I'm back from the reconstructive surgery department. Their surgeons sew the smallest vessels by hand, and tremor sets the limit. They want a master-slave microsurgery robot: two instrument arms working under their operating microscope, and two hand arms at the same table. It is for training and trials on practice tissue, five systems a year.

- **Tools:** their own micro needle holders (handles 3 mm thick, 3 mm hinge pin, tip 25 mm ahead of it, tail 76 mm behind). 30 g at the tip, 30 µm precision.
- **Motion:** 180°/s at every joint. The tool leans at least 35° fore and aft and 50° sideways, and spins 200° in all. Jaws 3 mm open shut within 0.3 s. The surgeon sets the motion scale for each hand.
- **Microscope:** male objective thread M65 × 1.5, 8 mm long; working distance 300 mm. It carries 10 kg at most. The view stays clear, and the tools stay in the picture when the microscope is moved.
- **Setting up:** each instrument arm moves by hand at least 60° round the field, then holds against 5 N m about the optical axis.
- **Power loss:** the arms stay where they are and the needle stays held, but a hand can free it.
- **Rough handling:** 15 N at a tool or handle at the end of its travel, or a 100 N pull down on an arm, does no damage.
- **Hand stations:** 0.6 to 0.8 m apart on a table 1.2 m wide, with a see-through shield toward the neighbours.
- **Room:** indoors and dry; nothing may drip on the field.
- **Supply:** their cabinet holds the controller and tremor filter. It gives 24 V, 32 W in all and 1 A an arm, on two-pin 12 mm round connectors; data runs on RJ45 cables.

The maker is a small precision-mechanics workshop. Its finest gear hob is module 0.3, and its lathe swings less than 300 mm.

# The design

**What the tip asks of the joints**

30 g is 0.29 N. With the tool leaning 42° forward the tip is at most 0.26 m from the swing axis (77 mN m) and 0.23 m from the pitch axis (69 mN m). These loads are small. The arm's own weight is the real load, and it must also stay up without power.

**Decisions**

1. **Hang the instrument arms from the objective.** Columns on the table lose, because a microscope moved by 20 mm would leave the tools 20 mm behind. A turned cone screws onto the M65 thread and carries a 340 mm ring. The arms hang 202 mm from the optical axis. A tool leaning 41° reaches that axis (100 + 155 × sin 41° = 202 mm), 292 mm below the objective's shoulder, and a few degrees of swing and pitch do the rest.

2. **Let each arm ride on five rollers.** Two bear on the outer rim, two inside the upper track and one on top. About 26 N of arm and base, 64 mm outside the track, is held by roller planes 32 mm apart: 52 N a plane. A toggle presses polyurethane pads on the track with 80 N. At an assumed friction of 0.6 that gives 80 × 0.6 × 0.142 = 6.8 N m. A leaf catch keeps the lever down. A screw in the neck reaches under the ring with 0.3 mm of air, so a carriage cannot be lifted off.

3. **Pair the motors in differentials.** Two motors turning together swing an output; turning against each other, they spin it. One motor per joint would give 3 mN m × 22.4 = 67 mN m, less than the payload alone can ask. A pair gives 135 mN m lasting and 359 at peak. In yaw the 48:32 bevels raise this to 202 and 539. Three such U-shaped modules, A, B and C, make an arm.

4. **Make one drive half and use it 24 times.** Each has a flat 26 mm motor and stages of 16:134 and 50:134 teeth in module 0.3. A single stage would need 359 teeth, a gear 108 mm across; two stages fit a leg 94 × 44 × 21 mm. Split gears wound up by springs take out the play. This matters, since 0.1° at 260 mm is 0.45 mm. The side bevels slide on their axles under 4.4 N, against about 3.4 N of thrust at peak torque. Each half's absolute encoder runs off the 50-tooth gear, so only split or sprung meshes lie between it and the joint.

5. **Drive pitch and roll from behind the wrist.** C and its tool weigh about 0.58 kg, 100 mm ahead of the wrist: 0.57 N m, four times what a pair can hold. So B sits 55 mm behind the wrist on a parallelogram and balances C. It has a stainless connector ring and two counterweights with tungsten rods, ground to trim each arm.

6. **Balance swing with a sprung strut.** Brakes alone would hold the arm, but the motors would still have to lift it: an estimated 0.31 N m at the end of swing. The slave's strut has 42 N at dead centre. At that end it gives 36 N × 12 × 34 × sin 28° / 24 mm = 0.29 N m. At most 39 mN m should remain anywhere, against an estimated 45 of friction. A nut trims it.

7. **Hang the arm on hardened axles.** With a 100 N pull, one 5 mm axle carries 50 N of the pull, 26 N of the strut and 9 N of weight: 85 N × 27 mm / 12.2 mm³ = 188 MPa. Pulled 100 mm ahead of the wrist, B's lever adds 100 × 100 / 55 / 2 = 91 N: at least 176 × 27 / 12.2 = 390 MPa. Hardened 420 stainless yields above 1,000, so the axle is made of it and enters the yaw carrier at full diameter.

8. **Run the gears dry.** Every mesh is acetal on metal, so no gear needs oil that could drip.

9. **Hold the needle with a screw.** An ungeared motor turns an M2 screw, whose 0.4 mm pitch locks itself. It draws two V-rollers along the handles, 9.6 mm at 40 mm/s. A thumb wheel opens the jaws without power. The master's screw has 4 mm lead, so the fingers can drive it back.

10. **Use the same arm for the hands.** The masters hang 690 mm apart from posts on a beam, and feet run 278 mm forward under them. Acrylic panes and a bent shield close each station at the top, back and sides, and a knob on top sets the scale. Yaw stops at ±38°, short of the guard's legs.

11. **Pass the wires through the axes.** Four bus wires run from board to board, through the hollow yaw and wrist shafts. One six-core 2 mm cable arches freely to the grip motor.

**Torque, axis by axis (slave, lasting; the two axes of a module share it)**

- Yaw: 202 mN m, with no weight to lift.
- Swing: 39 + 77 = 116 of 135 mN m at rest, and 161 when moving against friction.
- Pitch: 69 of 135 mN m, plus friction.
- Roll and tilt: 0.29 N × 155 mm = 46 of 135 mN m, plus friction and small imbalance.
- Spin: 135 mN m; the jaws lie close to its axis.
- Grip: 1.8 N lasting, 6.5 N at peak.

**Making, at five systems a year**

- Frames, covers, carriers and carriages: 6061, milled without special tooling; pockets have cutter radii.
- Most shafts, spacers and pins: stainless 303, turned, with ground fits.
- Bevels: turned, their gaps cut with a 1 mm end mill, so roots have 0.5 mm radius.
- Ring: too large for the lathe, so milled from plate; a 60° cutter finishes its flank.
- Bought: motors, bearings, split gears, code discs, ball guides, track rollers, tungsten, connectors.

**Assembly and service**

1. Build each encoder unit, then plug and check its bus wires while it lies open.
2. Pin and bolt encoder units and gear frames to the connector ring.
3. Press both axles into the carrier before any cover goes on, so no bearing takes the force. Grind the shims.
4. Fit gear clusters and motors, then the covers.
5. Build A round its yaw carrier with B on the top link; push C's shaft through the wrist.
6. Fit the neck, thread the wires, trim the strut.
7. Screw cone and ring to the microscope, hang on the carriages, then arms and locks. Build the stand last.

A cover comes off with four screws for access to motor and gears. Its bearing carries the joint, so the arm is propped first.

**Check against the brief**

- 30 g: held at rest. Moving it at the worst reach exceeds the lasting swing torque, though not the peak; how long the motors bear 161 / (2 × 22.4) = 3.6 mN m is to be worked out, and heating tested.
- 30 µm: to be tested. At 16 bits one encoder count is 19 µm at 260 mm, and several axes add up, so the bits needed are to be worked out together with the gears' errors.
- 180°/s: to be tested; the motors need 673 rpm, or 1,010 in yaw. When all four arms move fast at once, 32 W leaves them 1.33 A of the 4 × 0.62 = 2.48 A they ask for, which can keep them below it: missed then. The buyer must be asked for 60 W plus what the grips and brakes draw, or the arms must draw less.
- Fore-and-aft lean: met, 42°. Spin: met, 240°.
- Sideways lean: 60° with the arm level, but missed where pitch lifts C toward A; the controller limits roll there. It must instead end upward pitch where C still rolls 50° clear of A; this angle is to be worked out and costs lift.
- Jaws: 0.24 s by rating; to be tested.
- Load on the microscope: about 85 N, or 8.7 kg; met by estimate. The brakes, larger bearings and new stops of both instrument arms may add 10 − 8.7 = 1.3 kg at most.
- Clear view: met; the narrowest bore is the objective thread.
- Setting round the field: met, 72° with the other arm at its working place. The ring has no end stops; it needs them, since a carriage can be pushed into the other arm or a guard.
- Lock: 6.8 N m calculated; pad friction and the hold of the objective thread to be tested.
- Power loss: a needle is held and the arm should stay, by a narrow margin that is to be tested. With 30 g it can sink, since swing then carries up to 116 mN m against about 45 of friction: missed. Each joint motor of the instrument arms needs a power-off brake for at least 116 / (2 × 22.4) = 2.6 mN m; its room, weight and current are to be worked out. The thumb wheel frees the needle: met.
- 15 N at a stop: to be tested. It can put 245 N on the top link's rubber pad; what the pad and the link's bearings can bear must be calculated first.
- 100 N pull: missed, though the long axles hold. A pull at the tool also lands on the top link's pad; the stops, the wrist and the small bearings are to be tested. But 100 mm ahead of the wrist it puts 100 N × 100 / 14.6 = 685 N on the pad, too much for those bearings: stops farther out and larger bearings are to be worked out, and add weight. On an instrument arm it also takes the microscope to 185 N, beyond its 10 kg, so the microscope's support is to be tested too. The ring needs a second support that follows the microscope and bears at least 185 − 98 = 87 N, plus the weight that brakes, bearings and stops add.
- Stations: met, 690 mm apart, about 920 mm over the guards.
- Needle holders, microscope thread, motion scale, clear shield and connectors: met.
- Tools in the picture: met, since they hang on the microscope.
- Dripping: the gears run dry; the bearings' grease is to be tested.
- 1 A an arm: met by estimate, 0.62 A in a fast move and at most 0.22 A more for the grip. The controller allows an arm 0.9 A, so the brakes of an instrument arm must do with the 0.06 A left, or its fast moves must slow down.
- 32 W: missed as yet. The controller allows 4 × 0.9 A × 24 V = 86 W; it must also hold the four arms together to 32 / 24 = 1.33 A. Without this limit they would draw 4 × 0.4 A × 24 V = 38 W with every joint at rated torque, and 60 W in a fast move of all arms. The limit slows such moves; the average is to be measured.

Two more weak spots remain. The grip cable bends tightly in the yaw carrier and is a wear part: a wider bend or a term for its exchange has to be found. In some corners a handle can touch its guard, and a raised slave the ring; the controller must keep out of them, and as a hand can still push a master there, its guard needs more room or a stop.

**An arm that sinks, a microscope that gives way**

The model that follows has none of the changes called for in the check. Those for power loss, the 100 N pull, sideways lean, speed and supply hold up its release.

design.py (build123d, millimetres) builds the pieces and their assembly, and ends with product, the parts list, where each made piece names the folder of its shop programs. Its other words: bodies: what moves as one, the first standing still; joins: how the copies of a body hold; joints: a tree, each at 0 in the pose drawn; stops: copies that meet at the end of a range; loops: pins that close a linkage; couples: gears, screws, belts and cables; followers: pushed along until they touch; springs: their two ends; order: each copy with the way it comes from, and how far; show: about six seconds of the product at work; stands: false if it is held, hung or bolted down; mounted: what a wall, door or bench holds; beside: lies by the product; limbs: a latch, tab or flap that bends as part of its piece; yearly: how many are made in a year; spec: the ratings, loads, sizes and flows of such a product; drives: what moves each axis; tools: tool points with their payload; harnesses: wires and cables with their ends, holds and runs, cut to length. Part 1 of 5:

FILE: design.py
"""Master-slave microsurgery robot: two slave arms on a ring under a microscope, two master arms on a stand."""

import math
from collections import defaultdict
from contextlib import contextmanager

from build123d import *


# ---------------------------------------------------------------- fits
PRESS = 0.04  # interference of a press fit in acetal, such as a bearing in its gear
SLIP = 0.05  # play of a pilot or a floating disc
PIN_PRESS = 0.02  # interference of a pin, an axle or a steel hub
BEARING_PRESS = 0.01
DOWEL_PRESS = 0.01  # a hole under the size of its m6 pin; holes of 2 stay at 2, the smallest reamer, and take pins of 2.02
GLUE_GAP = 0.02  # play of a seat with retaining compound
LEAD_IN, EDGE_BREAK = 0.3, 0.5
SIDE_PLAY = 0.2  # between a fork and what swings or floats in it
PITCH = {2: 0.4, 2.5: 0.45, 3: 0.5, 4: 0.7, 5: 0.8, 6: 1, 8: 1.25}
CLEAR = {2: 2.3, 2.5: 2.8, 3: 3.4, 4: 4.5, 5: 5.5, 6: 6.6, 8: 9}

# ---------------------------------------------------------------- bearings
SMALL_BORE, SMALL_D, SMALL_W, SMALL_FLANGE_D, SMALL_SHOULDER = 5, 8, 2, 9.2, 6.6  # MF85
OUTPUT_BORE, OUTPUT_D, OUTPUT_W, OUTPUT_FLANGE_D, OUTPUT_SHOULDER = 8, 12, 2.5, 13.2, 10  # MF128
YAW_BORE, YAW_D, YAW_W, YAW_SHOULDER = 20, 27, 4, 22.4  # 6704
SCREW_BORE, SCREW_BEARING_D, SCREW_BEARING_W, SCREW_FLANGE_D = 3, 6, 2, 7.2  # MF63
SMALL_SEAT, OUTPUT_SEAT, YAW_SEAT_D = (d - BEARING_PRESS for d in (SMALL_D, OUTPUT_D, YAW_D))  # N7
FLANGE = 0.6
FLANGE_RECESS_D = 9.6

# ---------------------------------------------------------------- spur gears
MODULE, BACKLASH = 0.3, 0.03
PINION_TEETH, LARGE_TEETH, SMALL_TEETH, ENCODER_TEETH = 16, 134, 50, 100
RATIO = LARGE_TEETH / PINION_TEETH * LARGE_TEETH / SMALL_TEETH
# Anti-backlash gears come complete from stock, with plain round bores: two discs, which two springs wind up by just over the rated torque
GEAR_W, GEAR_BORE, ENCODER_BORE, FLOATING_BORE, DISC_PLAY = 2.5, 12, 5, 14, 0.1
HUB_PRESS = 0.12  # an acetal hub in its gear: after creep it holds over 1 N m, against 0.18 at peak; its bearing bore is sized last
INPUT_DISC_T = 2.2  # one acetal tooth alone bears 13 MPa at rest, 26 at rated torque and 47 at peak; 1.8 teeth share that
INPUT_W = 2 * INPUT_DISC_T + DISC_PLAY
GEAR_SPRING_R, GEAR_SPRING_D, GEAR_SPRING_L = 10, 2, 6
PINION_W, SMALL_GEAR_W = 3, INPUT_W + 0.4

# ---------------------------------------------------------------- drive half: X along the leg, Z outward from its inner face
CLUSTER_X = MODULE * (LARGE_TEETH + SMALL_TEETH) / 2
ENCODER_X = CLUSTER_X + MODULE * (SMALL_TEETH + ENCODER_TEETH) / 2
LEG_R, FRAME_T, FRAME_FLOOR, FRAME_WEB, FRAME_BOSS_D = 22, 4, 2.5, 0.8, 8.4
CROWN_X, CROWN_Z, CROWN_R = 35, 21, 160
GEAR_ROOM_D, ENCODER_ROOM_D, CLUSTER_ROOM_D, SPRING_ROOM_D = 41.5, 31.5, 17, 11.4
GEAR_Z = 3  # underside of the encoder gear
GEAR_TOP = GEAR_Z + GEAR_W
INPUT_Z = GEAR_TOP - INPUT_W  # underside of the input gear and the small gear
LARGE_GEAR_Z = INPUT_Z + SMALL_GEAR_W
CLUSTER_TOP = LARGE_GEAR_Z + GEAR_W + FLANGE
COVER_INPUT_Z, COVER_BOLT_Z, COVER_PLATE_Z, COVER_GEAR_Z, COVER_MOTOR_Z = 7.2, 9.2, 14, 16.5, 17.6  # pocket floors
NOTCH_W, NOTCH_Y, NOTCH_Z, NOTCH_PITCH = 4.2, 19.6, 10.4, 27.5
NOTCHES = [(CLUSTER_X + i * NOTCH_PITCH / 2, j * NOTCH_Y) for j in (1, -1) for i in (1, -1)]
BOLT_R, BOLT_ANGLES, BOLT_SEAT_Z, BOLT_ROOM_D = 18, (40, 140, -140, -40), 3, 5.2
HALF_PIN_D, HALF_PIN_PLAY, HALF_PIN_SPIGOT, PIN_ANGLES, PIN_TOP, PIN_DEPTH = 2.5, 0.03, 3.5, (67, -67), 7.5, 4
PIN_D = 2
PRESS_PIN_D = PIN_D + PIN_PRESS
PIN_EYE_D = PRESS_PIN_D + 0.03
LEAD_ANGLE, LEAD_R, LEAD_SLOT_W, LEAD_SLOT_L = 17, 18.3, 3.5, 6.2  # way of the motor leads, which passes their JST SH plug
MOTOR_D, MOTOR_L, MOTOR_Z, MOTOR_BOSS_D, MOTOR_SHAFT_D, MOTOR_SHAFT_L = 26, 7, 10.4, 6, 1.5, 4.5
TANG_T, TANG_L = 1.1, 3.4  # two flats on the shaft of a grip motor
PLATE_T, PLATE_W, PLATE_FOOT_D, SHAFT_SPIGOT_D, SHAFT_PILOT, SPIGOT_SEAT_Z = 1.2, 16, 4.4, 4, 0.5, 1.8
BARREL_D, HOUSING_T, HOUSING_FLOOR, HOUSING_BOSS_D, HOUSING_BOSS_Z = 42, 11, 2, 12, 1.4
MOTOR_WINDOW_W, BUS_WINDOW_W = 17, 17
CODE_DISC_D, CODE_DISC_T, CODE_DISC_Z, DISC_ROOM_D, DISC_WALL_D = 26, 0.7, -4, 27.5, 30  # 1.5 of air over the scanner
BOARD_D, BOARD_T, BOARD_Z, BOARD_SCREW_R, BOARD_SCREW_ANGLES, BOARD_EAR_D = 29.4, 0.8, -6.4, 16.8, (100, -100), 5.6
MOTOR_SOCKET_X, BUS_SOCKET_AT, CODE_TRACK_R = 10.2, (-9.2, 4), 10.5
GROMMET_X, GROMMET_T, GROMMET_SQUEEZE, GROMMET_SLIT = -19.2, 2, 0.1, 0.4

# ---------------------------------------------------------------- differentials: X across, origin where the axes cross
BEVEL_MODULE, BEVEL_TEETH, SIDE_TEETH_A, FIXED_TEETH, BEVEL_FACE, BEVEL_BACKLASH = 1, 30, 32, 48, 4.5, 0.03
BEVEL_ROOT_R = 0.5  # the gaps are end-milled, which rounds their roots
GAP, GAP_A = 17.5, 28.5  # centre to the inner face of a leg
BEVEL_FRONT, BEVEL_FRONT_A, BEVEL_BACK, BEVEL_BACK_A = 12.4, 20.4, 17, 27
BEVEL_HUB_D, BEVEL_HUB_END, BEVEL_SCREW_AT = 16, 22, 19.4
CARRIER_X, CARRIER_Y, CARRIER_Z, CARRIER_BOSS = 10.5, 7.5, 8, BEVEL_FRONT - FLANGE - SIDE_PLAY  # half sizes
CARRIER_END = CARRIER_Z + FLANGE
AXLE_START, AXLE_SEAT_D, AXLE_D, PULLER_THREAD, FLAT_AT, FLAT_L = 6.5, 4, SMALL_BORE - 0.01, 4, 3.5, 4.2
# An arm hangs on two long axles, which go into the yaw carrier at full size: 80 MPa at rest, 190 with 100 N more on the arm
LONG_SEAT_D, AXLE_PILOT_D, AXLE_TAPER = AXLE_D - PIN_PRESS, 3, 1
MESH_SPRING_D, MESH_SPRING_WIRE, MESH_SPRING_L, AXLE_COLLAR_T, AXLE_SHIM_T = 6.2, 0.5, 3, 0.5, 1
MESH_SPRING_Z = GEAR_TOP + FLANGE  # from the inner face of the leg
AXLE_COLLAR = MESH_SPRING_Z + MESH_SPRING_L
AXLE_SHIM_Z = AXLE_COLLAR + AXLE_COLLAR_T
COVER_BEARING_Z = AXLE_SHIM_Z + AXLE_SHIM_T + FLANGE
AXLE_END = AXLE_SHIM_Z + AXLE_SHIM_T + SMALL_W + LEAD_IN
YAW_HEAD_X, YAW_HEAD_Y, YAW_HEAD_Z, YAW_BOSS, YAW_WAY_D, GRIP_WAY_D, YAW_BUSH_X = 12.4, 8.5, 8, 13.4, 10, 7, 2.4
YAW_SEATS, YAW_TOP, YAW_NUT_D, YAW_NUT_H = (24, 46), 56, 27, 5
RING_WINDOW, RING_WINDOW_R, RING_SLOT, RING_SLOT_FLOOR, RING_BORE, RING_WAY_D = 12, 2.6, 3.5, 5.5, 22, 7
RING_MOUTH, RING_MOUTH_W, RING_MOUTH_FLOOR, RING_SLOT_MOUTH = 15, 8.5, 9, 13.2  # windows open out where shaft and top link swing
APRON_TOP, APRON_Y, APRON_W, BEAD_D, BEAD_AT, ARCH_D, ARCH_AT = 35, (-14, -11), 14, 7, 34, 14, 10
BEAD_Y = sum(APRON_Y) / 2
BUSH_BORE, BUSH_L, GRIP_CABLE_D = 2.2, 3, 2
# A sprung strut from the yaw carrier to ring A stands at dead centre where the arm would hang by itself. With 42 N on a slave and 36 N on
# a master it pushes the arm aside as its weight pulls it back: 39 mNm or less are left anywhere in the range, against 45 of friction
BALANCE_X, BALANCE_TOP, BALANCE_FOOT, BALANCE_EYE_R, BALANCE_EYE_W, BALANCE_LUG_T = -8.7, 12, 34, 2.6, 3, 2
BALANCE_LEAN = -8  # swing at dead centre
BALANCE_ROD_D, BALANCE_ROD_L, BALANCE_NECK, BALANCE_SEAT_D, BALANCE_SEAT_L, BALANCE_FLAT = 3, 28.5, 3, 6, 16, 1.5
BALANCE_THREAD, BALANCE_THREAD_END, BALANCE_NUT_AT, BALANCE_NUT_T, BALANCE_NUT_L, BALANCE_NUT_FLATS = 4, 8.5, 4, 1, 3.5, 7
BALANCE_SPRING_D, BALANCE_SPRING_WIRE, BALANCE_ROOM, BALANCE_SPRING_AT = 7.6, 1, (4.4, 6), BALANCE_NUT_AT + BALANCE_NUT_T

# ---------------------------------------------------------------- stops, sized for 15 N at a handle or tool
OVERTRAVEL = 3  # from the end of a range to its stop
STOP_R, STOP_PIN_Z, STOP_GROOVE_DEPTH, STOP_LUG_W, STOP_LUG_ANGLE = 8.2, 4, 2, 2.5, 9  # spin pin and roll lugs
YAW_STOP_D, YAW_STOP_L, YAW_STOP_R, YAW_STOP_Z = 4, 8, 14, 15.5
HORN_X, HORN_ROOT, HORN_R, HORN_TIP = (-4.2, -1.4), 14, 21, 2.5  # swing: two horns of the yaw carrier meet the apron's bead
PITCH_STOP, STOP_COLLAR, STOP_COLLAR_BORE = 32, (16.5, 19.5), 9.5  # a cone on the wrist spacer lands in the mouth of ring A
RISE_STOP = 27  # upward its rim lands sooner, before the legs of C meet those of A
STOP_PAD_L, STOP_PAD_W, STOP_PAD_T, STOP_PAD_SUNK = 10, 4, 1.5, 0.5
LINK_STOP, LINK_STOP_R = 23, 14.6  # swing plus pitch: a pad on the top link meets the plain face of the fixed bevel
TILT_PADS = (138, -138)  # two pads on ring C meet the tool and its tail

# ---------------------------------------------------------------- arm
L1, L2, H3 = 100, 55, ENCODER_X  # wrist to C, wrist to B, height of the parallelogram
SLAVE_TIP, MASTER_TIP = 155, 120
WRIST_WAY_D, SPINDLE_WAY_D, SPINDLE_RELIEF, WRIST_NUT_H = 5, 3.5, 0.7, 4
SHIM_L = BEVEL_FRONT - CARRIER_END
LINK_ARM_T, LINK_EYE_R, LINK_END_R, LINK_BAR, LINK_BRIDGE = 3.5, 6, 4.5, 2.5, (15.5, 20)
WEIGHT_L, WEIGHT_W, WEIGHT_END_T, WEIGHT_CROWN_T, WEIGHT_LUG_T, WEIGHT_Y = 45, 23.5, 11.5, 14.3, 2, LEG_R + 0.1
WEIGHT_CORNER_R, WEIGHT_EDGE_R, WEIGHT_VENT_D = 1.5, 1, 3
# Two tungsten rods in each weight and the steel ring B balance C; the rods are ground to trim their arm before they are bonded
ROD_D, ROD_PITCH, ROD_Y, ROD_BED_D, ROD_BED_L, SLAVE_ROD_L, MASTER_ROD_L = 10, 11, WEIGHT_Y + 5.8, 10.1, 43.5, 43, 14
TOOL_START, TOOL_ROOT, SPINDLE_END = 14, 23, 22  # along the instrument, from differential C
TOOL_SCREW_AT = 18.5
GRIP_MOTOR_AT = SPINDLE_END + SCREW_BEARING_W + 1.5
SCREW_TAIL = SPINDLE_END + SCREW_BEARING_W + 0.2  # slotted end of a grip screw
AXES = ("yaw", "swing", "pitch", "roll", "tilt", "spin")
# The controller also keeps swing plus pitch short of the top link's stop, and limits roll where pitch
# brings C close to A; the ranges are listed one by one
SLAVE_LIMITS = ((-75, 75), (-35, 20), (-25, 30), (-60, 60), (-42, 42), (-120, 120))
MASTER_LIMITS = ((-38, 38), *SLAVE_LIMITS[1:])  # yaw from stop to stop, just short of the guard legs
LIMITS = {"slave": dict(zip(AXES, SLAVE_LIMITS)), "master": dict(zip(AXES, MASTER_LIMITS))}
POSES = {
    "left slave": (1, -2, -2, 0, -33, 0),
    "right slave": (0, -1, -4, -2, -30, 0),
    "left master": (-17, -30, 15, -19, 31, -31),
    "right master": (33, -30, 15, 18, 36, 0),
}
MOTOR_RATED, MOTOR_PEAK, MOTOR_OHMS = 0.003, 0.008, 31  # N m at 0.18 A and at the bridge's limit of 0.49 A; the winding

# ---------------------------------------------------------------- instrument holder: X toward the tip, Z away from its spine
HOLDER_Y, CHANNEL_Y, HOLDER_BOTTOM, RAIL_Z, HOLDER_TOP = 8, 6.3, -14.5, -11, 7.5
HIGH_WALL_END, HIGH_WALL_Z, LOW_WALL_Z, POST_START, HOLDER_END = 71, 3, -5.6, 115, 127
HOLDER_FLOOR = 1.2  # behind the rail
RAIL_START, RAIL_L, RAIL_W, RAIL_H, RAIL_SEAT, RAIL_HOLES = 74, 38, 5, 3.6, 2.8, (78, 93, 108)  # MGN5 rail
BLOCK_X, BLOCK_L, BLOCK_W, BLOCK_TOP = 97, 16, 12, -5  # MGN5 carriage
JAW_OPENING, GRIP_TRAVEL = 3, 9.6  # until the jaws meet; the carrier can go 1.3 further against play and the bending handles
GRIP_PLATE_T, NUT_LUG, GRIP_NUT_D, GRIP_NUT_BEAD, GRIP_THREAD, GRIP_SCREW_END = 2.6, (38.5, 41.5), 5, 5.3, 2, 43
# A thumb wheel on the grip screw opens the jaws without power; under 1 N on its rim undoes the hardest grip
WHEEL_D, WHEEL_X, WHEEL_FLAT, WHEEL_FLUTES, WHEEL_FLUTE_D, WHEEL_BAY_END, WHEEL_BAY_FLOOR = 12, (23.3, 25.8), 1.1, 12, 2.2, 30, -6.5
GRIP_THREAD_START = WHEEL_X[1] + 1
GRIP_SCREWS = [(BLOCK_X, 4), (BLOCK_X, -4)]
ROLLER_X, ROLLER_Y, ROLLER_D, ROLLER_ROOT_D = 109.2, 9.5, 7, 5
HINGE_X, HANDLE_KNEE, HANDLE_END, HANDLE_SLOPE, INSTRUMENT_T, TAIL_X = 130, 95, 76, 0.2, 3, 54
V_PLATE, KEEPER_X, KEEPER_Y, KEEPER_TOP = (115.5, 135), 132.5, 4.2, 3
V_PLATE_SCREWS = [(118.5, 4.9), (118.5, -4.9)]
SLIDER, SLIDER_PINS, SLIDER_TRAVEL, TAIL_SPRING_Y = (45.5, 57), (47.5, 51), 2, 10.6
ANCHOR, ANCHOR_D, ANCHOR_COLLAR_D, ANCHOR_COLLAR_T, ANCHOR_HEAD_D, ANCHOR_NECK_W = (70.5, -7.5), 3, 4, 0.4, 2.6, 1  # x, z; under the grip carrier
TAIL_SPRING_D, TAIL_SPRING_WIRE = 4.2, 0.7  # 12 N, nearly twice the peak pull of the grip rollers; 17 N drawn back
TAIL_WEIGHT_D, TAIL_WEIGHT_BORE, TAIL_WEIGHT_L, TAIL_WEIGHT_AT = 25, 17, 15, 29  # tungsten ring that balances the holder about C

# ---------------------------------------------------------------- master handle: X toward the tips, Y the way they open
HANDLE_Y, HANDLE_Z, CHEEK_Z, CHEEK_END, TONGUE_Y, TONGUE_END = 9, 7.5, 4.55, 38, 2.6, 58.5
BLADE_PIVOT, BLADE_Z, BLADE_TAPER_X, BLADE_TIP_Z, LOBE_Z = (33, 6.2), 4.5, 60, 0.8, 2.4
CROSS_PIN_X, HANDLE_TRAVEL, BLADE_SLOT_ANGLE, HANDLE_LEAD, HANDLE_SCREW_WAY_D = 55, 4, 31, 4, 3.1
BLADE_OUTLINE = [(30, 3.6, 1.5), (63, 7.6, 2), (68, 12.2, 3.2), (78, 13.8, 12), (MASTER_TIP, 10), (MASTER_TIP, 11), (78, 16.2, 14), (30, 8.8, 2)]
LOBE_OUTLINE = [(44, 7), (44, 5.6), (53.5, -3, 2), (58, -2, 2), (61, 7.6), (61, 9)]
LOBE_RELIEF = [(45, 2), (50, 8.8, 2.2), (61, 8.8, 2.2), (62, 2)]
CAP_D, CAP_START, CAP_END, CAP_BORE, BRACKET_D, BRACKET_END = 30, 18, 36.5, 26.2, 20, 38
GRIP_MOTOR_D, GRIP_MOTOR_L, HANDLE_MOTOR_L, CAP_WAY_D, HUB_SCREW_AT, CAP_SCREW_AT = 15, 18.2, 9.2, 4, 20.4, 21.4

# ---------------------------------------------------------------- suspension ring: Z from the table
RING_R, RING_Z, RING_RIM_H, RING_TOP, RING_TRACK_R, RING_TRACK_W, RING_TRACK_H = 170, 239, 7, 286, 142, 7, 6
RING_WEB_Z, RING_WEB_T, RING_WALL, RING_HOLE_R, RING_STEP, RING_SLOPE_ANGLE = 267, 4, 5, 52, 1, 30
CONE_R, COLLAR_R, COLLAR_Z, CONE_TOP, CONE_SCREW_R, CONE_LOCK_Z, COLLAR_SEAM = 72, 48, 299, 318, 62, 314, 1
# Ring and slaves hang on the objective mount with 85 N and 8 N m, which shears its five turns with under 1 MPa
OBJECTIVE_THREAD, OBJECTIVE_PITCH = 65, 1.5  # M65 x 1.5

# ---------------------------------------------------------------- slave base: origin at differential A, X away from the ring
SLAVE_R, SLAVE_Z = 202, 193
SLAVE_ANGLES = {"left slave": -143, "right slave": -46}
RING_TRAVEL = (-22, 50)  # from the guard of the master to the other slave
NECK_Z, NECK_SCREW_R, NECK_PILOT_D, NECK_PILOT_H, FIXED_HUB_D, FIXED_FRONT = 19, 20.5, 34, 2, 32, 14
# A dowel and a flat clock and hold the fixed bevel
NECK_DOWEL, NECK_DOWEL_D, NECK_DOWEL_L, NECK_DOWEL_OUT, NECK_DOWEL_SLIDE, FIXED_FLAT = (19, 0), 3, 8, 2.5, 0.4, 15.5
SLAVE_NECK_D, SLAVE_NECK_TOP_D, SLAVE_NECK_TOP = 52, 58, 55
BODY_X, BODY_R, BODY_FLOOR, BODY_TOP, BODY_ROOM_R, BAY_Y, BAY_FRONT = -2, 31.5, 60, 85, 25, 26, -54
WING_Y, BRIDGE_END, BRIDGE_R, BRIDGE_Z, BRIDGE_TOP = 44, -91, 22, 94, 113
CHEEK_SLOPE, WING_SLOPE = [(-26, BRIDGE_TOP), (1, BODY_TOP)], [(-63, BRIDGE_TOP), (-11, 59)]  # x, z
WING_UNDERSIDE, WING_UNDERSIDE_R = [(143.5, BRIDGE_Z), (172, SLAVE_NECK_TOP)], 3  # radius about the ring, z
TRACK_ROLLER_D, STUD_ROLLER_W, YOKE_ROLLER_W, LOWER_ROLLER_Y, UPPER_ROLLER_Y = 16, 11, 12, 37, 30  # KR16, NATR5
STUD_L, STUD_SHANK, STUD_COLLAR = 16, 8, 0.6  # KR16
UPPER_ROLLER_Z, UPPER_BOSS_D = 87, 13  # the upper rollers bear 9 below the brake pads, so that the lock also seats the lower ones
RETAINER_D, RETAINER_L, RETAINER_TIP = 5, 20, 20  # a screw in the neck, set with thread locker, reaches under the ring
RETAINER_Z = RING_Z - SLAVE_Z - RETAINER_D / 2 - 0.3
YOKE_X = RING_TRACK_R - RING_TRACK_W / 2 - SLAVE_R
YOKE_Z = RING_TOP - SLAVE_Z + TRACK_ROLLER_D / 2
LEVER_PIVOT, LEVER_FRONT, LEVER_Y, LEVER_R, LEVER_LIP_R, LEVER_TOP, LEVER_WALL, LEVER_LIFT = (-40, 102), -46.5, 25.6, 29, 37, 116, 3, 37
LIP_BLEND, LIP_CORNER_R, WING_BLEND, HOOD_CHAMFER = 2, 4, 5, 0.8
# A leaf catch holds the lever down against 80 N on its cables; the finger that lifts the lip presses its nose in with 5 N
CATCH_X, CATCH_T, CATCH_W, CATCH_FOOT_T, CATCH_SCREW, CATCH_SILL, CATCH_NOSE, CATCH_BEND = 27.3, 1.1, 8, 5.5, (21.3, 0), 107, 2.3, 6.8
STRUT_TOP, STRUT_FOOT, ROCKER_PIVOT = (-42.4, 89), (-39.5, 70), (-23, 68)  # x, z; 4.3 past centre holds the lever with 0.47 N m
ROCKER_Y, ROCKER_SLOT_Y, PAD_Y, PAD_Z, PAD_SEAT_X, PAD_D = 10, 4, 7, 90, -57, 5
STRUT_NUT_AT, STRUT_D, STRUT_L, STRUT_EYE_D, TRUNNION_D, TRUNNION_FLAT = 4.6, 2.3, 27, 7, 7, 2
LOCK_SPRING_D, LOCK_SPRING_WIRE = 7.7, 1.5  # 108 N with the lever down, 80 N on the pads, 6.8 N m about the ring; 3 N with it up

# ---------------------------------------------------------------- hub board: seen from its panel
HUB_X, HUB_Y, HUB_T, HUB_DEPTH = (-35, 17), 21, 1.6, 16.5
JACKS, JACK_W, JACK_PEG, JACK_PEG_D = [(-26, 10), (-26, -10)], 16.4, (1.75, 5.7), 3.45
SOCKET_AT, SOCKET_D, SOCKET_FLATS, SOCKET_FLANGE_D = (-5, 0), 12, 11, 15  # GX12
PLUG_L, BOOT_L = 30, 22
HUB_SCREWS = [(x, side * 16.5) for x in (3, -13) for side in (1, -1)]
HUB_BUS_AT, HUB_GRIP_AT, HUB_DIAL_AT = (13, 5), (13, -6), (-31.8, 0)

# ---------------------------------------------------------------- master base: origin at differential A, Y backward
MASTER_Z = 197
MASTER_PLACES = {"left master": (-345, 35, 10), "right master": (345, 31, -18)}  # x, y, heading
MASTER_NECK_D, GUARD_Z, GUARD_T, GUARD_R, GUARD_Y, GUARD_FRONT, GUARD_RIM = 50, 64, 8, 110, 15, -58, 6
PANE_T, PANE_LEDGE, GUARD_CHAMFER, LID_CHAMFER = 2, 2.5, 0.8, 1.2
GUARD_LEG_X, GUARD_LEG_W, GUARD_LEG_D, GUARD_LEG_L, SHIELD_T, SHIELD_SCREWS, SHIELD_HOLE_D = 105, 6, 14, 184, 2, 7, 3.2
BOX_TOP, LID_T, BOX_WALL, BOX_REAR, BOX_FRONT, BOX_SIDE, BOX_HOLLOW, PANEL_T = 134, 4, 3, 52, (32, -33), (52, 20), -27, 3
KNOB_D, KNOB_H, KNOB_HUB_D, KNOB_HUB_H, KNOB_Z, KNOB_FLUTES, KNOB_SCREW_PITCH, KNOB_BORE_L = 28, 9, 15, 8, 150, 14, 30, 11
# The knob turns an EC11 encoder under the lid, which sets the motion scale of that hand
DIAL_W, DIAL_H, DIAL_BUSH_D, DIAL_PITCH, DIAL_BUSH_L, DIAL_SHAFT_D, DIAL_SHAFT_L, DIAL_FLAT, DIAL_FLAT_L = 12, 6.5, 7, 0.75, 5, 6, 30, 1.5, 12
DIAL_PEG, DIAL_PEG_D, DIAL_SEAT_T, DIAL_NUT_T, DIAL_NUT_ROOM_D = (0, 5.2), 1.5, 1.6, 2, 15
BAR_END, BAR_T, BAR_Z, BAR_TOP, BAR_PIVOT_X, BAR_NOTCH_Z, TENON_D = 107, 14, 99, 124, 90, 113, 14
SWING_L, SWING_Z, SWING_TOP, SWING_R, SWING_END_R, SWING_SLOPE = 82, 274, 320, 20, 11, (20, 60)
POST_D, POST_SPIGOT_D, POST_CAP_D, POST_CAP_T, POST_CAP_SPIGOT = 38, 26, 34, 3, 4
BEAM_X, BEAM_Y, BEAM_W = (-261, 281), 182, 45
FOOT_T, FOOT_TIP_Y, FOOT_TIP_H, FOOT_H, FOOT_THREAD = 10, -96, 10, 54, 12

# ---------------------------------------------------------------- microscope
EYE_X, EYE_Y, EYE_Z, EYE_RISE = 33, -78, 452, 39
FOCUS_Y, FOCUS_Z, ZOOM_Z, CLAMP_KNOB_Z = 68, 335, 362, 389
SWIVEL, TILT_Z, DRUM_D, DRUM_X, DRUM_SEAT = (-77, 124), 462, 48, (-96, -55), 20
OPTICS_CARRIER_Z, TILT_COVER_Z, TILT_LINK_TOP = (345, 399), 423, 501
SCOPE_POST_Z, SCOPE_ARM_Z, SCOPE_ARM_W, SCOPE_HUB = 488, (528, 590), 38, (-6, 559)


# ================================================================ features
CENTRE = [(0, 0)]
ALONG_X = Plane.YZ  # sketch (y, z), depth x
ALONG_Y = Plane.XZ  # sketch (x, z), depth -y
CUT, KEEP = Mode.SUBTRACT, Mode.INTERSECT


def around(radius, angles, x=0):
    return [(x + radius * math.cos(math.radians(a)), radius * math.sin(math.radians(a))) for a in angles]


def both_sides(half):
    """The corners of an outline that is symmetric about its X axis."""
    return half + [(c[0], -c[1], *c[2:]) for c in reversed(half) if c[1]]


def left_and_right(half):
    """The corners of an outline that is symmetric about its Y axis."""
    return half + [(-c[0], *c[1:]) for c in reversed(half) if c[0]]


def outline(corners):
    """A sketch through corners (x, y) or (x, y, radius)."""
    spans = []
    for before, corner, after in zip(corners[-1:] + corners[:-1], corners, corners[1:] + corners[:1]):
        point = Vector(*corner[:2])
        if len(corner) == 2:
            spans.append([point])
            continue
        back, on = ((Vector(*c[:2]) - point).normalized() for c in (before, after))
        half = math.radians(back.get_angle(on)) / 2
        reach, rise = corner[2] / math.tan(half), corner[2] / math.sin(half) - corner[2]
        spans.append([point + back * reach, point + (back + on).normalized() * rise, point + on * reach])
    edges = []
    for span, following in zip(spans, spans[1:] + spans[:1]):
        if len(span) == 3:
            edges.append(Edge.make_three_point_arc(*span))
        if (following[0] - span[-1]).length > 1e-6:
            edges.append(Edge.make_line(span[-1], following[0]))
    return Face(Wire(edges))


def rectangle(x0, x1, y0, y1, radius=0):
    return outline([(x, y, radius) if radius else (x, y) for x, y in ((x0, y0), (x1, y0), (x1, y1), (x0, y1))])


def stadium(a, b, radius, end_radius=None):
    """A sketch round two circles."""
    a, b, end_radius = Vector(*a), Vector(*b), end_radius or radius
    way = (b - a).normalized()
    angle = math.degrees(math.acos((radius - end_radius) / (b - a).length))
    left, right = way.rotate(Axis.Z, angle), way.rotate(Axis.Z, -angle)
    return Face(Wire([
        Edge.make_three_point_arc(a + left * radius, a - way * radius, a + right * radius),
        Edge.make_line(a + right * radius, b + right * end_radius),
        Edge.make_three_point_arc(b + right * end_radius, b + way * end_radius, b + left * end_radius),
        Edge.make_line(b + left * end_radius, a + left * radius),
    ]))


def arc_slot(radius, width, middle, half_angle):
    """A sketch along an arc, with round ends."""
    angles = (middle - half_angle, middle, middle + half_angle)
    return Face(Wire([Edge.make_three_point_arc(*around(radius, angles))]).offset_2d(width / 2))


def half_section(corners):
    """The sketch of a turned piece through corners (diameter, z) or (diameter, z, chamfer)."""
    points = []
    for before, corner, after in zip(corners[-1:] + corners[:-1], corners, corners[1:] + corners[:1]):
        a, point, b = (Vector(c[0] / 2, 0, c[1]) for c in (before, corner, after))
        points += [point + (p - point).normalized() * corner[2] for p in (a, b)] if len(corner) == 3 else [point]
    return Face(Wire.make_polygon(points))


def pad(sketch, z0, z1, on=Plane.XY, mode=Mode.ADD):
    extrude(on.offset(z0) * sketch, amount=z1 - z0, dir=on.z_dir, mode=mode)


def pocket(sketch, z0, z1, on=Plane.XY):
    pad(sketch, z0, z1, on, CUT)


def boss(d, z0, z1, at=CENTRE, on=Plane.XY, mode=Mode.ADD):
    with Locations(*[on.location * Pos(x, y, (z0 + z1) / 2) for x, y in at]):
        Cylinder(d / 2, abs(z1 - z0), mode=mode)


def hole(d, z0, z1, at=CENTRE, on=Plane.XY):
    boss(d, z0, z1, at, on, CUT)


def countersink(d, mouth, toward, at=CENTRE, on=Plane.XY):
    """A cone of 90 degrees, d across at the mouth."""
    with Locations(*[on.location * Pos(x, y, mouth) * Rot(0 if toward > mouth else 180, 0, 0) for x, y in at]):
        Cone(d / 2, 0.4, d / 2 - 0.4, align=(Align.CENTER, Align.CENTER, Align.MIN), mode=CUT)


def seat(d, mouth, end, at=CENTRE, on=Plane.XY, through=False):
    """A reamed hole with a lead-in, at both ends if it goes through."""
    hole(d, mouth, end, at, on)
    for a, b in [(mouth, end), (end, mouth)][: 1 + through]:
        with Locations(*[on.location * Pos(x, y, a) * Rot(0 if b > a else 180, 0, 0) for x, y in at]):
            Cone(d / 2 + LEAD_IN, d / 2 - LEAD_IN, 2 * LEAD_IN, align=(Align.CENTER, Align.CENTER, Align.MIN), mode=CUT)


def tapped(d, mouth, end, at=CENTRE, on=Plane.XY):
    """A blind thread, drilled two pitches deeper."""
    hole(d, mouth, end, at, on)
    hole(d - PITCH[d], mouth, end + math.copysign(2 * PITCH[d], end - mouth), at, on)


def sleeve(d, bore, length):
    with BuildPart() as part:
        revolve(half_section([(bore, 0), (d, 0), (d, length), (bore, length)]), Axis.Z)
    return part.part


def half_tooth(radius, teeth, module, backlash):
    """Half the angle that a 20 degree involute tooth takes up at that radius."""
    pressure = math.radians(20)
    roll = math.acos(min(1, module * teeth / 2 * math.cos(pressure) / radius))
    return (math.pi / 2 - backlash / module) / teeth + math.tan(pressure) - pressure - math.tan(roll) + roll


def spur_sketch(teeth):
    radii = [MODULE * (teeth / 2 + k) for k in (-1.25, 0, 1)]
    flank = [(r, math.degrees(half_tooth(r, teeth, MODULE, BACKLASH))) for r in radii]
    edges, step = [], 360 / teeth
    for k in range(teeth):
        up, down = ([around(r, [k * step + side * a])[0] for r, a in flank] for side in (-1, 1))
        next_root = around(radii[0], [(k + 1) * step - flank[0][1]])[0]
        edges += [Edge.make_three_point_arc(*up), Edge.make_line(up[2], down[2])]
        edges += [Edge.make_three_point_arc(*down[::-1]), Edge.make_line(down[0], next_root)]
    return Face(Wire(edges))


def on_back_cone(teeth, mate, height, size=1):
    """Diameter and z of a straight bevel gear at a height over its pitch cone, whose apex is the origin; size 1 is the heel."""
    cone = math.atan2(teeth, mate)
    return size * (BEVEL_MODULE * teeth + 2 * height * math.cos(cone)), size * (BEVEL_MODULE * mate / 2 - height * math.sin(cone))


def bevel_toe(teeth, mate):
    return on_back_cone(teeth, mate, BEVEL_MODULE, 1 - 2 * BEVEL_FACE / BEVEL_MODULE / math.hypot(teeth, mate))


def bevel_rim(teeth, mate, front, back):
    """The section of a bevel gear's blank from its front face over the tips to its back face."""
    toe, heel = bevel_toe(teeth, mate), on_back_cone(teeth, mate, BEVEL_MODULE)
    return [(toe[0] - 2 * (front - toe[1]) * mate / teeth, front), toe, heel, (heel[0] - 2 * (back - heel[1]) * mate / teeth, back)]


def bevel_gap(teeth, mate):
    """A tooth gap along X as two level sections, behind the heel and ahead of the toe: flank, root, flank and mouth."""
    cone, sections = math.atan2(teeth, mate), []
    virtual = teeth / math.cos(cone)

    def flank(height, z):
        d, heel_z = on_back_cone(teeth, mate, height)
        tooth = half_tooth(BEVEL_MODULE * virtual / 2 + height, virtual, BEVEL_MODULE, BEVEL_BACKLASH) / math.cos(cone)
        return around(d / 2 * z / heel_z, [180 / teeth - math.degrees(tooth)])[0]

    root_d, root_z = on_back_cone(teeth, mate, -1.25 * BEVEL_MODULE)
    for z in (root_z + SLIP, bevel_toe(teeth, mate)[1] - SLIP):
        root = root_d / 2 * z / root_z
        spots = [flank(1.05 * BEVEL_MODULE, z), flank(0, z), (root + BEVEL_ROOT_R, BEVEL_ROOT_R)]
        left, right = ([(x, side * y, z) for x, y in spots] for side in (1, -1))
        sections.append([Edge.make_three_point_arc(*left), Edge.make_three_point_arc(left[2], (root, 0, z), right[2]),
                         Edge.make_three_point_arc(*right[::-1]), Edge.make_line(right[0], left[0])])
    return sections


def bevel_gear(teeth, mate, blank):
    revolve(half_section(blank), Axis.Z)
    with PolarLocations(0, teeth, 180 / teeth):
        add(Solid.make_loft([Wire(edges) for edges in bevel_gap(teeth, mate)], ruled=True), mode=CUT)


# ================================================================ drive half
BOLTS, PINS = around(BOLT_R, BOLT_ANGLES), around(BOLT_R, PIN_ANGLES)
LEG_BOLTS, LEG_PINS = around(BOLT_R, BOLT_ANGLES, ENCODER_X), around(BOLT_R, PIN_ANGLES, ENCODER_X)
BOARD_SCREWS = around(BOARD_SCREW_R, BOARD_SCREW_ANGLES)
CLUSTER, ENCODER, PLATE_FOOT = (CLUSTER_X, 0), (ENCODER_X, 0), (ENCODER_X + LEAD_R, 0)
LEAD_WAY = around(LEAD_R, [LEAD_ANGLE], ENCODER_X)


def lead_slot():
    half = (LEAD_SLOT_L - LEAD_SLOT_W) / 2
    return Rot(0, 0, LEAD_ANGLE) * stadium((LEAD_R, -half), (LEAD_R, half), LEAD_SLOT_W / 2)


def make_gear_frame():
    with BuildPart() as part:
        extrude(stadium((0, 0), ENCODER, LEG_R), FRAME_T)
        hole(GEAR_ROOM_D, 0, FRAME_T)
        hole(CLUSTER_ROOM_D, FRAME_WEB, FRAME_T, [CLUSTER])
        boss(FRAME_BOSS_D, FRAME_WEB, FRAME_FLOOR, [CLUSTER])
        hole(ENCODER_ROOM_D, 0, FRAME_T, [ENCODER])
        hole(SHAFT_SPIGOT_D, SPIGOT_SEAT_Z, FRAME_FLOOR, [CLUSTER])
        hole(CLEAR[2], 0, FRAME_FLOOR, [CLUSTER])
        countersink(4.5, 0, FRAME_T, [CLUSTER])
        hole(BOLT_ROOM_D, BOLT_SEAT_Z, FRAME_T, LEG_BOLTS)
        hole(CLEAR[2.5], 0, FRAME_T, LEG_BOLTS)
        seat(HALF_PIN_D, FRAME_T, 0, LEG_PINS, through=True)
        pocket(Pos(*ENCODER) * lead_slot(), 0, FRAME_T)
        hole(2, 0, FRAME_T, NOTCHES + [PLATE_FOOT])
    return part.part


def make_gear_cover():
    with BuildPart() as part:
        pad(stadium((0, 0), ENCODER, LEG_R), FRAME_T, CROWN_Z + 1)
        boss(2 * CROWN_R, -2 * LEG_R, 2 * LEG_R, [(CROWN_X, CROWN_Z - CROWN_R)], ALONG_Y, KEEP)
        for x, y in NOTCHES:
            pocket(stadium((x, y), (x, 2 * y), NOTCH_W / 2), NOTCH_Z, CROWN_Z + 1)
        hole(CLEAR[2], FRAME_T, NOTCH_Z, NOTCHES)
        # Rooms for the gears, the motor plate, the leads and the motor
        hole(GEAR_ROOM_D, FRAME_T, COVER_INPUT_Z)
        hole(SPRING_ROOM_D, FRAME_T, COVER_BEARING_Z)
        hole(GEAR_ROOM_D, FRAME_T, COVER_GEAR_Z, [CLUSTER])
        hole(ENCODER_ROOM_D, FRAME_T, COVER_GEAR_Z, [ENCODER])
        for spot in LEG_BOLTS:
            pocket(stadium(ENCODER, spot, BOLT_ROOM_D / 2), FRAME_T, COVER_BOLT_Z)
        pocket(stadium(CLUSTER, ENCODER, 5, PLATE_W / 2 + 1), FRAME_T, COVER_PLATE_Z)
        for spot in (PLATE_FOOT, LEAD_WAY[0], around(LEAD_R, [LEAD_ANGLE / 2], ENCODER_X)[0]):
            pocket(stadium(ENCODER, spot, BOLT_ROOM_D / 2), FRAME_T, COVER_PLATE_Z)
        hole(MOTOR_D + 0.6, FRAME_T, COVER_MOTOR_Z, [ENCODER])
        seat(SMALL_SEAT, COVER_BEARING_Z, COVER_BEARING_Z + SMALL_W)
        hole(SMALL_D - 0.2, COVER_BEARING_Z, COVER_BEARING_Z + SMALL_W + 1)
        seat(HALF_PIN_D, FRAME_T, FRAME_T + PIN_DEPTH, LEG_PINS)
        hole(HALF_PIN_D - 0.1, FRAME_T, FRAME_T + PIN_DEPTH + 1, LEG_PINS)
    return part.part


def half_pin_section(stock=0):
    spigot, d, foot = PRESS_PIN_D + stock, HALF_PIN_D - HALF_PIN_PLAY + stock, -HOUSING_T - HALF_PIN_SPIGOT
    return [(0, foot), (spigot, foot, LEAD_IN + stock / 2), (spigot, -HOUSING_T), (d, -HOUSING_T), (d, PIN_TOP, LEAD_IN + stock / 2), (0, PIN_TOP)]


def make_half_pin():
    """Pressed into a connector ring up to its shoulder; housing, frame and cover slide over it."""
    with BuildPart() as part:
        revolve(half_section(half_pin_section()), Axis.Z)
    return part.part


def board_sketch(play=0):
    ears = [stadium((0, 0), spot, BOARD_EAR_D / 2 + play) for spot in BOARD_SCREWS]
    return (Face(Wire.make_circle(BOARD_D / 2 + play)) + ears).face()


def make_encoder_housing():
    with BuildPart() as part:
        boss(BARREL_D, -HOUSING_T, 0)
        boss(HOUSING_BOSS_D, 0, HOUSING_BOSS_Z)
        hole(DISC_ROOM_D, -HOUSING_T, -HOUSING_FLOOR)
        pocket(board_sketch(0.3), -HOUSING_T, BOARD_Z)
        window = rectangle(0, BARREL_D, -MOTOR_WINDOW_W / 2, MOTOR_WINDOW_W / 2)
        pocket(window, -HOUSING_T, BOARD_Z)
        # A wall shuts the code disc off from the window, and the board is its lid
        well = (window - Face(Wire.make_circle(DISC_WALL_D / 2))).face()
        pocket(well.fillet_2d(1.6, [v for v in well.vertices() if v.X < BARREL_D / 2]), BOARD_Z, -HOUSING_FLOOR)
        pocket(rectangle(-BARREL_D, 0, -BUS_WINDOW_W / 2, BUS_WINDOW_W / 2), -HOUSING_T, BOARD_Z)
        seat(SMALL_SEAT, HOUSING_BOSS_Z, -HOUSING_FLOOR, through=True)
        hole(CLEAR[2.5], -HOUSING_T, 0, BOLTS)
        seat(HALF_PIN_D, -HOUSING_T, 0, PINS, through=True)
        pocket(lead_slot(), -HOUSING_FLOOR, 0)
        hole(2, BOARD_Z, 0, BOARD_SCREWS)
    return part.part


def make_joint_board():
    with BuildPart() as part:
        pad(board_sketch(), 0, BOARD_T)
        hole(2.2, 0, BOARD_T, BOARD_SCREWS)
    return part.part


GROMMET_Z = (BOARD_Z - HOUSING_T) / 2


def make_window_grommet():
    """Shuts the bus window, and takes the wires' bending off their crimps."""
    x, y = BUS_WINDOW_W / 2 + GROMMET_SQUEEZE, BOARD_Z - GROMMET_Z + GROMMET_SQUEEZE
    with BuildPart() as part:
        extrude(rectangle(-x, x, -y, y), GROMMET_T)
        for at in (BUS_SOCKET_AT[1], -BUS_SOCKET_AT[1]):
            hole(BUSH_BORE, 0, GROMMET_T, [(at, 0)])
            pocket(rectangle(at - GROMMET_SLIT / 2, at + GROMMET_SLIT / 2, -y, 0), 0, GROMMET_T)
    return part.part


def make_motor_plate():
    """Centres the motor from the reduction shaft, and preloads the cluster's bearings.
    The motor has no threads: its boss sits in the bore, its face is bonded on 3 cm2 against 8 mNm, and the cover shuts it in."""
    with BuildPart() as part:
        pad(stadium(CLUSTER, ENCODER, 4, PLATE_W / 2), MOTOR_Z - PLATE_T, MOTOR_Z)
        pad(stadium(ENCODER, PLATE_FOOT, PLATE_FOOT_D / 2), MOTOR_Z - PLATE_T, MOTOR_Z)
        boss(PLATE_FOOT_D, FRAME_T, MOTOR_Z, [PLATE_FOOT])
        boss(SMALL_SHOULDER, CLUSTER_TOP, MOTOR_Z, [CLUSTER])
        hole(SMALL_BORE, CLUSTER_TOP, CLUSTER_TOP + SHAFT_PILOT, [CLUSTER])
        hole(CLEAR[2], 0, MOTOR_Z, [CLUSTER, PLATE_FOOT])
        hole(MOTOR_BOSS_D, 0, MOTOR_Z, [ENCODER])
    return part.part


def make_reduction_shaft():
    low, top, spigot = SPIGOT_SEAT_Z + 0.1, CLUSTER_TOP + SHAFT_PILOT - 0.1, SHAFT_SPIGOT_D - 0.01
    with BuildPart() as part:
        revolve(half_section([(2, low), (spigot, low, 0.15), (spigot, FRAME_FLOOR), (SMALL_SHOULDER, FRAME_FLOOR), (SMALL_SHOULDER, GEAR_Z),
                              (SMALL_BORE, GEAR_Z), (SMALL_BORE, top, 0.15), (2, top)]), Axis.Z)
    return part.part


def gear_hub(z, width):
    """The section of the land that an anti-backlash gear is pressed on."""
    return [(GEAR_BORE + HUB_PRESS, z), (GEAR_BORE + HUB_PRESS, z + width, LEAD_IN)]


def make_pinion():
    with BuildPart() as part:
        extrude(spur_sketch(PINION_TEETH), PINION_W)
        hole(MOTOR_SHAFT_D - 0.05, 0, PINION_W)
    return part.part


SMALL_GEAR_HUB = [*gear_hub(SMALL_GEAR_W, GEAR_W), (SMALL_D - PRESS, SMALL_GEAR_W + GEAR_W)]
SMALL_GEAR_RECESS = GEAR_Z + FLANGE - INPUT_Z


def make_small_gear():
    with BuildPart() as part:
        extrude(Rot(0, 0, 180 / SMALL_TEETH) * spur_sketch(SMALL_TEETH), SMALL_GEAR_W)
        revolve(half_section([(SMALL_D - PRESS, SMALL_GEAR_W), *SMALL_GEAR_HUB]), Axis.Z)
        hole(SMALL_D - PRESS, 0, SMALL_GEAR_W)
        hole(FLANGE_RECESS_D, 0, SMALL_GEAR_RECESS)
    return part.part


GEAR_SPRINGS = (GEAR_SPRING_R, -GEAR_SPRING_R)

def gear_disc(teeth, z0, z1, play=0):
    """A disc of an anti-backlash gear with the windows of its two springs."""
    wide, long = GEAR_SPRING_D / 2 + SIDE_PLAY, GEAR_SPRING_L / 2 + play
    pad(spur_sketch(teeth), z0, z1)
    for x in GEAR_SPRINGS:
        pocket(rectangle(x - wide, x + wide, -long, long), z0, z1)


def gear_springs(z):
    boss(GEAR_SPRING_D, -GEAR_SPRING_L / 2, GEAR_SPRING_L / 2, [(x, z) for x in GEAR_SPRINGS], ALONG_Y)


def anti_backlash_gear(teeth, bore):
    with BuildPart() as part:
        gear_disc(teeth, 0, GEAR_W)
        gear_springs(GEAR_W / 2)
        hole(bore, 0, GEAR_W)
    return part.part


def make_input_fixed_disc():
    """With the hub and the springs of its gear."""
    with BuildPart() as part:
        gear_disc(LARGE_TEETH, INPUT_W - INPUT_DISC_T, INPUT_W)
        gear_springs(INPUT_W / 2)
        boss(FLOATING_BORE - SLIP, 0, INPUT_W)
        hole(GEAR_BORE, 0, INPUT_W)
    return part.part


def make_input_floating_disc():
    with BuildPart() as part:
        gear_disc(LARGE_TEETH, DISC_PLAY / 2, INPUT_DISC_T + DISC_PLAY / 2, GLUE_GAP)
        hole(FLOATING_BORE, 0, INPUT_W)
    return part.part


def make_cluster_spacer():
    return sleeve(SMALL_SHOULDER, SMALL_BORE + 0.1, CLUSTER_TOP - GEAR_Z - 2 * SMALL_W)


def make_encoder_shaft():
    shoulder, end, journal, land = HOUSING_BOSS_Z + FLANGE, CODE_DISC_Z, SMALL_BORE - GLUE_GAP, ENCODER_BORE + PIN_PRESS
    with BuildPart() as part:
        revolve(half_section([(0, end), (journal, end, LEAD_IN), (journal, shoulder), (SMALL_SHOULDER, shoulder), (SMALL_SHOULDER, GEAR_Z),
                              (land, GEAR_Z), (land, GEAR_TOP, 0.2), (0, GEAR_TOP)]), Axis.Z)
    return part.part


# ================================================================ differentials
def side_bevel_blank(teeth, mate, front, back, gap):
    bore, shoulder = SMALL_D - PRESS, gap + INPUT_Z
    return [*bevel_rim(teeth, mate, front, back), (BEVEL_HUB_D, back), (BEVEL_HUB_D, shoulder), *gear_hub(shoulder, INPUT_W),
            (bore, gap + GEAR_TOP), (bore, front)]


FIXED_BORE, FIXED_TOP = YAW_SHOULDER + 1.6, YAW_SEATS[0] - 0.5
# Each bevel gear: its teeth, those of its mate, and its blank
SIDE_BEVEL = (BEVEL_TEETH, BEVEL_TEETH, side_bevel_blank(BEVEL_TEETH, BEVEL_TEETH, BEVEL_FRONT, BEVEL_BACK, GAP))
SIDE_BEVEL_A = (SIDE_TEETH_A, FIXED_TEETH, side_bevel_blank(SIDE_TEETH_A, FIXED_TEETH, BEVEL_FRONT_A, BEVEL_BACK_A, GAP_A))
DRIVEN_BEVEL = (BEVEL_TEETH, BEVEL_TEETH, [*bevel_rim(BEVEL_TEETH, BEVEL_TEETH, BEVEL_FRONT, BEVEL_BACK), (BEVEL_HUB_D - SLIP, BEVEL_BACK),
                                           (BEVEL_HUB_D - SLIP, BEVEL_HUB_END, LEAD_IN), (OUTPUT_BORE, BEVEL_HUB_END), (OUTPUT_BORE, BEVEL_FRONT)])
FIXED_BEVEL = (FIXED_TEETH, SIDE_TEETH_A, [*bevel_rim(FIXED_TEETH, SIDE_TEETH_A, FIXED_FRONT, NECK_Z), (FIXED_HUB_D - GLUE_GAP, NECK_Z),
                                           (FIXED_HUB_D - GLUE_GAP, FIXED_TOP, LEAD_IN), (FIXED_BORE, FIXED_TOP), (FIXED_BORE, FIXED_FRONT)])


def make_side_bevel():
    with BuildPart() as part:
        bevel_gear(*SIDE_BEVEL)
    return part.part


def make_side_bevel_a():
    with BuildPart() as part:
        bevel_gear(*SIDE_BEVEL_A)
    return part.part


def stop_angle(axis):
    return LIMITS["slave"][axis][1] + OVERTRAVEL


def driven_bevel(middles, width, swept):
    """The carrier's stop pin or lugs run in grooves of its face."""
    with BuildPart() as part:
        bevel_gear(*DRIVEN_BEVEL)
        hole(2.5, 0, BEVEL_HUB_D, [(0, BEVEL_SCREW_AT)], ALONG_X)
        for middle in middles:
            groove = arc_slot(STOP_R, width + 2 * SIDE_PLAY, middle, swept - math.degrees(SIDE_PLAY / STOP_R))
            pocket(groove, BEVEL_FRONT, BEVEL_FRONT + STOP_GROOVE_DEPTH)
    return part.part


def make_driven_bevel():
    return driven_bevel([90], PRESS_PIN_D, stop_angle("spin"))


def make_driven_bevel_b():
    return driven_bevel([90, -90], STOP_LUG_W, stop_angle("roll") + STOP_LUG_ANGLE)


def fixed_bevel(middle, stop):
    """A dowel of the neck, in a radial slot, clocks it and takes its torque; a set screw on a flat of its hub keeps it in."""
    rim = YAW_STOP_R + 1.5
    with BuildPart() as part:
        bevel_gear(*FIXED_BEVEL)
        slot_ends = [(NECK_DOWEL[0] + x, 0) for x in (-NECK_DOWEL_SLIDE, NECK_DOWEL_SLIDE)]
        pocket(stadium(*slot_ends, (NECK_DOWEL_D + GLUE_GAP) / 2), NECK_Z - NECK_DOWEL_OUT - LEAD_IN, NECK_Z)
        pocket(rectangle(-rim, rim, -FIXED_HUB_D, -FIXED_FLAT), NECK_SET_SCREW_Z - 1.4, NECK_SET_SCREW_Z + 1.4)
        # The stop pin of the yaw shaft runs in a recess
        apex = -YAW_STOP_D / 2 / math.sin(math.radians(stop))
        recess = (Face(Wire.make_circle(rim)) & outline([(apex, 0), *around(4 * rim, (-stop, 0, stop), apex)])).face()
        recess = recess.fillet_2d(1.1, [v for v in recess.vertices() if abs(v.Y) > 1])
        pocket(Rot(0, 0, middle) * recess, FIXED_FRONT, YAW_STOP_Z + YAW_STOP_D / 2 + LEAD_IN)
    return part.part


def make_fixed_bevel():
    return fixed_bevel(-90, stop_angle("yaw"))


def make_master_fixed_bevel():
    """A master's neck faces backward."""
    return fixed_bevel(90, LIMITS["master"]["yaw"][1])


def axle_section(gap, stock=0):
    collar, journal, end = gap + AXLE_COLLAR, gap + AXLE_SHIM_Z, gap + AXLE_END
    spigot, d = AXLE_SEAT_D + PIN_PRESS + stock, AXLE_D + stock
    if gap == GAP_A:
        nose = [(AXLE_D - 2 * LEAD_IN, AXLE_START), (d, AXLE_START + AXLE_TAPER * (1 + stock / 2 / LEAD_IN))]
    else:
        nose = [(spigot, AXLE_START, LEAD_IN + stock / 2), (spigot, CARRIER_BOSS), (d, CARRIER_BOSS)]
    return [(0, AXLE_START), *nose, (d, collar), (SMALL_SHOULDER, collar), (SMALL_SHOULDER, journal), (d, journal),
            (d, end, LEAD_IN + stock / 2), (0, end)]


def axle(gap):
    """Pressed into a carrier up to its shoulder, or to the floor of its seat; bears a side gear, and runs in the gear cover."""
    with BuildPart() as part:
        revolve(half_section(axle_section(gap)), Axis.Z)
        tapped(2.5, gap + AXLE_END, gap + AXLE_END - PULLER_THREAD)  # for a puller
    return part.part


def make_short_axle_spacer():
    return sleeve(SMALL_SHOULDER, SMALL_BORE + 0.1, GAP + MESH_SPRING_Z - BEVEL_FRONT + FLANGE - 2 * SMALL_W)


def make_long_axle_spacer():
    return sleeve(SMALL_SHOULDER, SMALL_BORE + 0.1, GAP_A + MESH_SPRING_Z - BEVEL_FRONT_A + FLANGE - 2 * SMALL_W)


def make_output_spacer():
    return sleeve(OUTPUT_SHOULDER, OUTPUT_BORE + 0.1, 2 * (CARRIER_END - OUTPUT_W))


def make_short_axle():
    return axle(GAP)


def make_long_axle():
    return axle(GAP_A)


def make_mesh_spring():
    return sleeve(MESH_SPRING_D, MESH_SPRING_D - 2 * MESH_SPRING_WIRE, MESH_SPRING_L)


def make_axle_shim():
    """Ground to the gap that is measured under each cover, so that the two cover bearings hold the carrier without play."""
    return sleeve(SMALL_SHOULDER, SMALL_BORE + 0.1, AXLE_SHIM_T)


GIMBAL_PIN_END, LINK_BOSS = CARRIER_BOSS + SMALL_W + 1, RING_SLOT - SIDE_PLAY
LINK_PIN_END = LINK_BOSS + SMALL_W + 0.5


def make_gimbal_pin():
    """Goes into the gimbal up to its shoulder by hand, with retaining compound."""
    spigot, journal = AXLE_SEAT_D - GLUE_GAP, SMALL_BORE - GLUE_GAP
    with BuildPart() as part:
        revolve(half_section([(0, AXLE_START), (spigot, AXLE_START, LEAD_IN), (spigot, CARRIER_BOSS), (journal, CARRIER_BOSS),
                              (journal, GIMBAL_PIN_END, LEAD_IN), (0, GIMBAL_PIN_END)]), Axis.Z)
    return part.part


def make_link_pin():
    end, journal = LINK_PIN_END, SMALL_BORE - GLUE_GAP
    with BuildPart() as part:
        revolve(half_section([(0, -end), (journal, -end, LEAD_IN), (journal, end, LEAD_IN), (0, end)]), Axis.Z)
    return part.part


def carrier_block():
    """What the carriers of B and C and the gimbal share; the output runs along Z."""
    pad(rectangle(-CARRIER_X, CARRIER_X, -CARRIER_Y, CARRIER_Y), -CARRIER_Z, CARRIER_Z)
    boss(SMALL_SHOULDER, -CARRIER_BOSS, CARRIER_BOSS, on=ALONG_X)
    seat(OUTPUT_SEAT, CARRIER_Z, -CARRIER_Z, through=True)
    hole(AXLE_SEAT_D, -CARRIER_BOSS, CARRIER_BOSS, on=ALONG_X)


def make_cross_carrier():
    """The carrier of differential C, and the gimbal of the wrist."""
    with BuildPart() as part:
        carrier_block()
        hole(PIN_D, STOP_PIN_Z, CARRIER_Z, [(STOP_R, 0)])
        hole(PIN_D - 0.1, STOP_PIN_Z - 1, CARRIER_Z, [(STOP_R, 0)])
    return part.part


def make_roll_carrier():
    """The carrier of differential B. Two lugs stop roll; 1.8 N m bends them with 70 MPa."""
    with BuildPart() as part:
        carrier_block()
        for middle in (0, 180):
            pad(arc_slot(STOP_R, STOP_LUG_W, middle, STOP_LUG_ANGLE), CARRIER_Z, BEVEL_FRONT + STOP_GROOVE_DEPTH - SIDE_PLAY)
    return part.part


FORK_HALF = BALANCE_EYE_W / 2 + SIDE_PLAY
BALANCE_PIN = around(BALANCE_TOP, [BALANCE_LEAN - 90])[0]
YAW_THREAD = (YAW_SEATS[1] + YAW_W + 1, YAW_TOP)
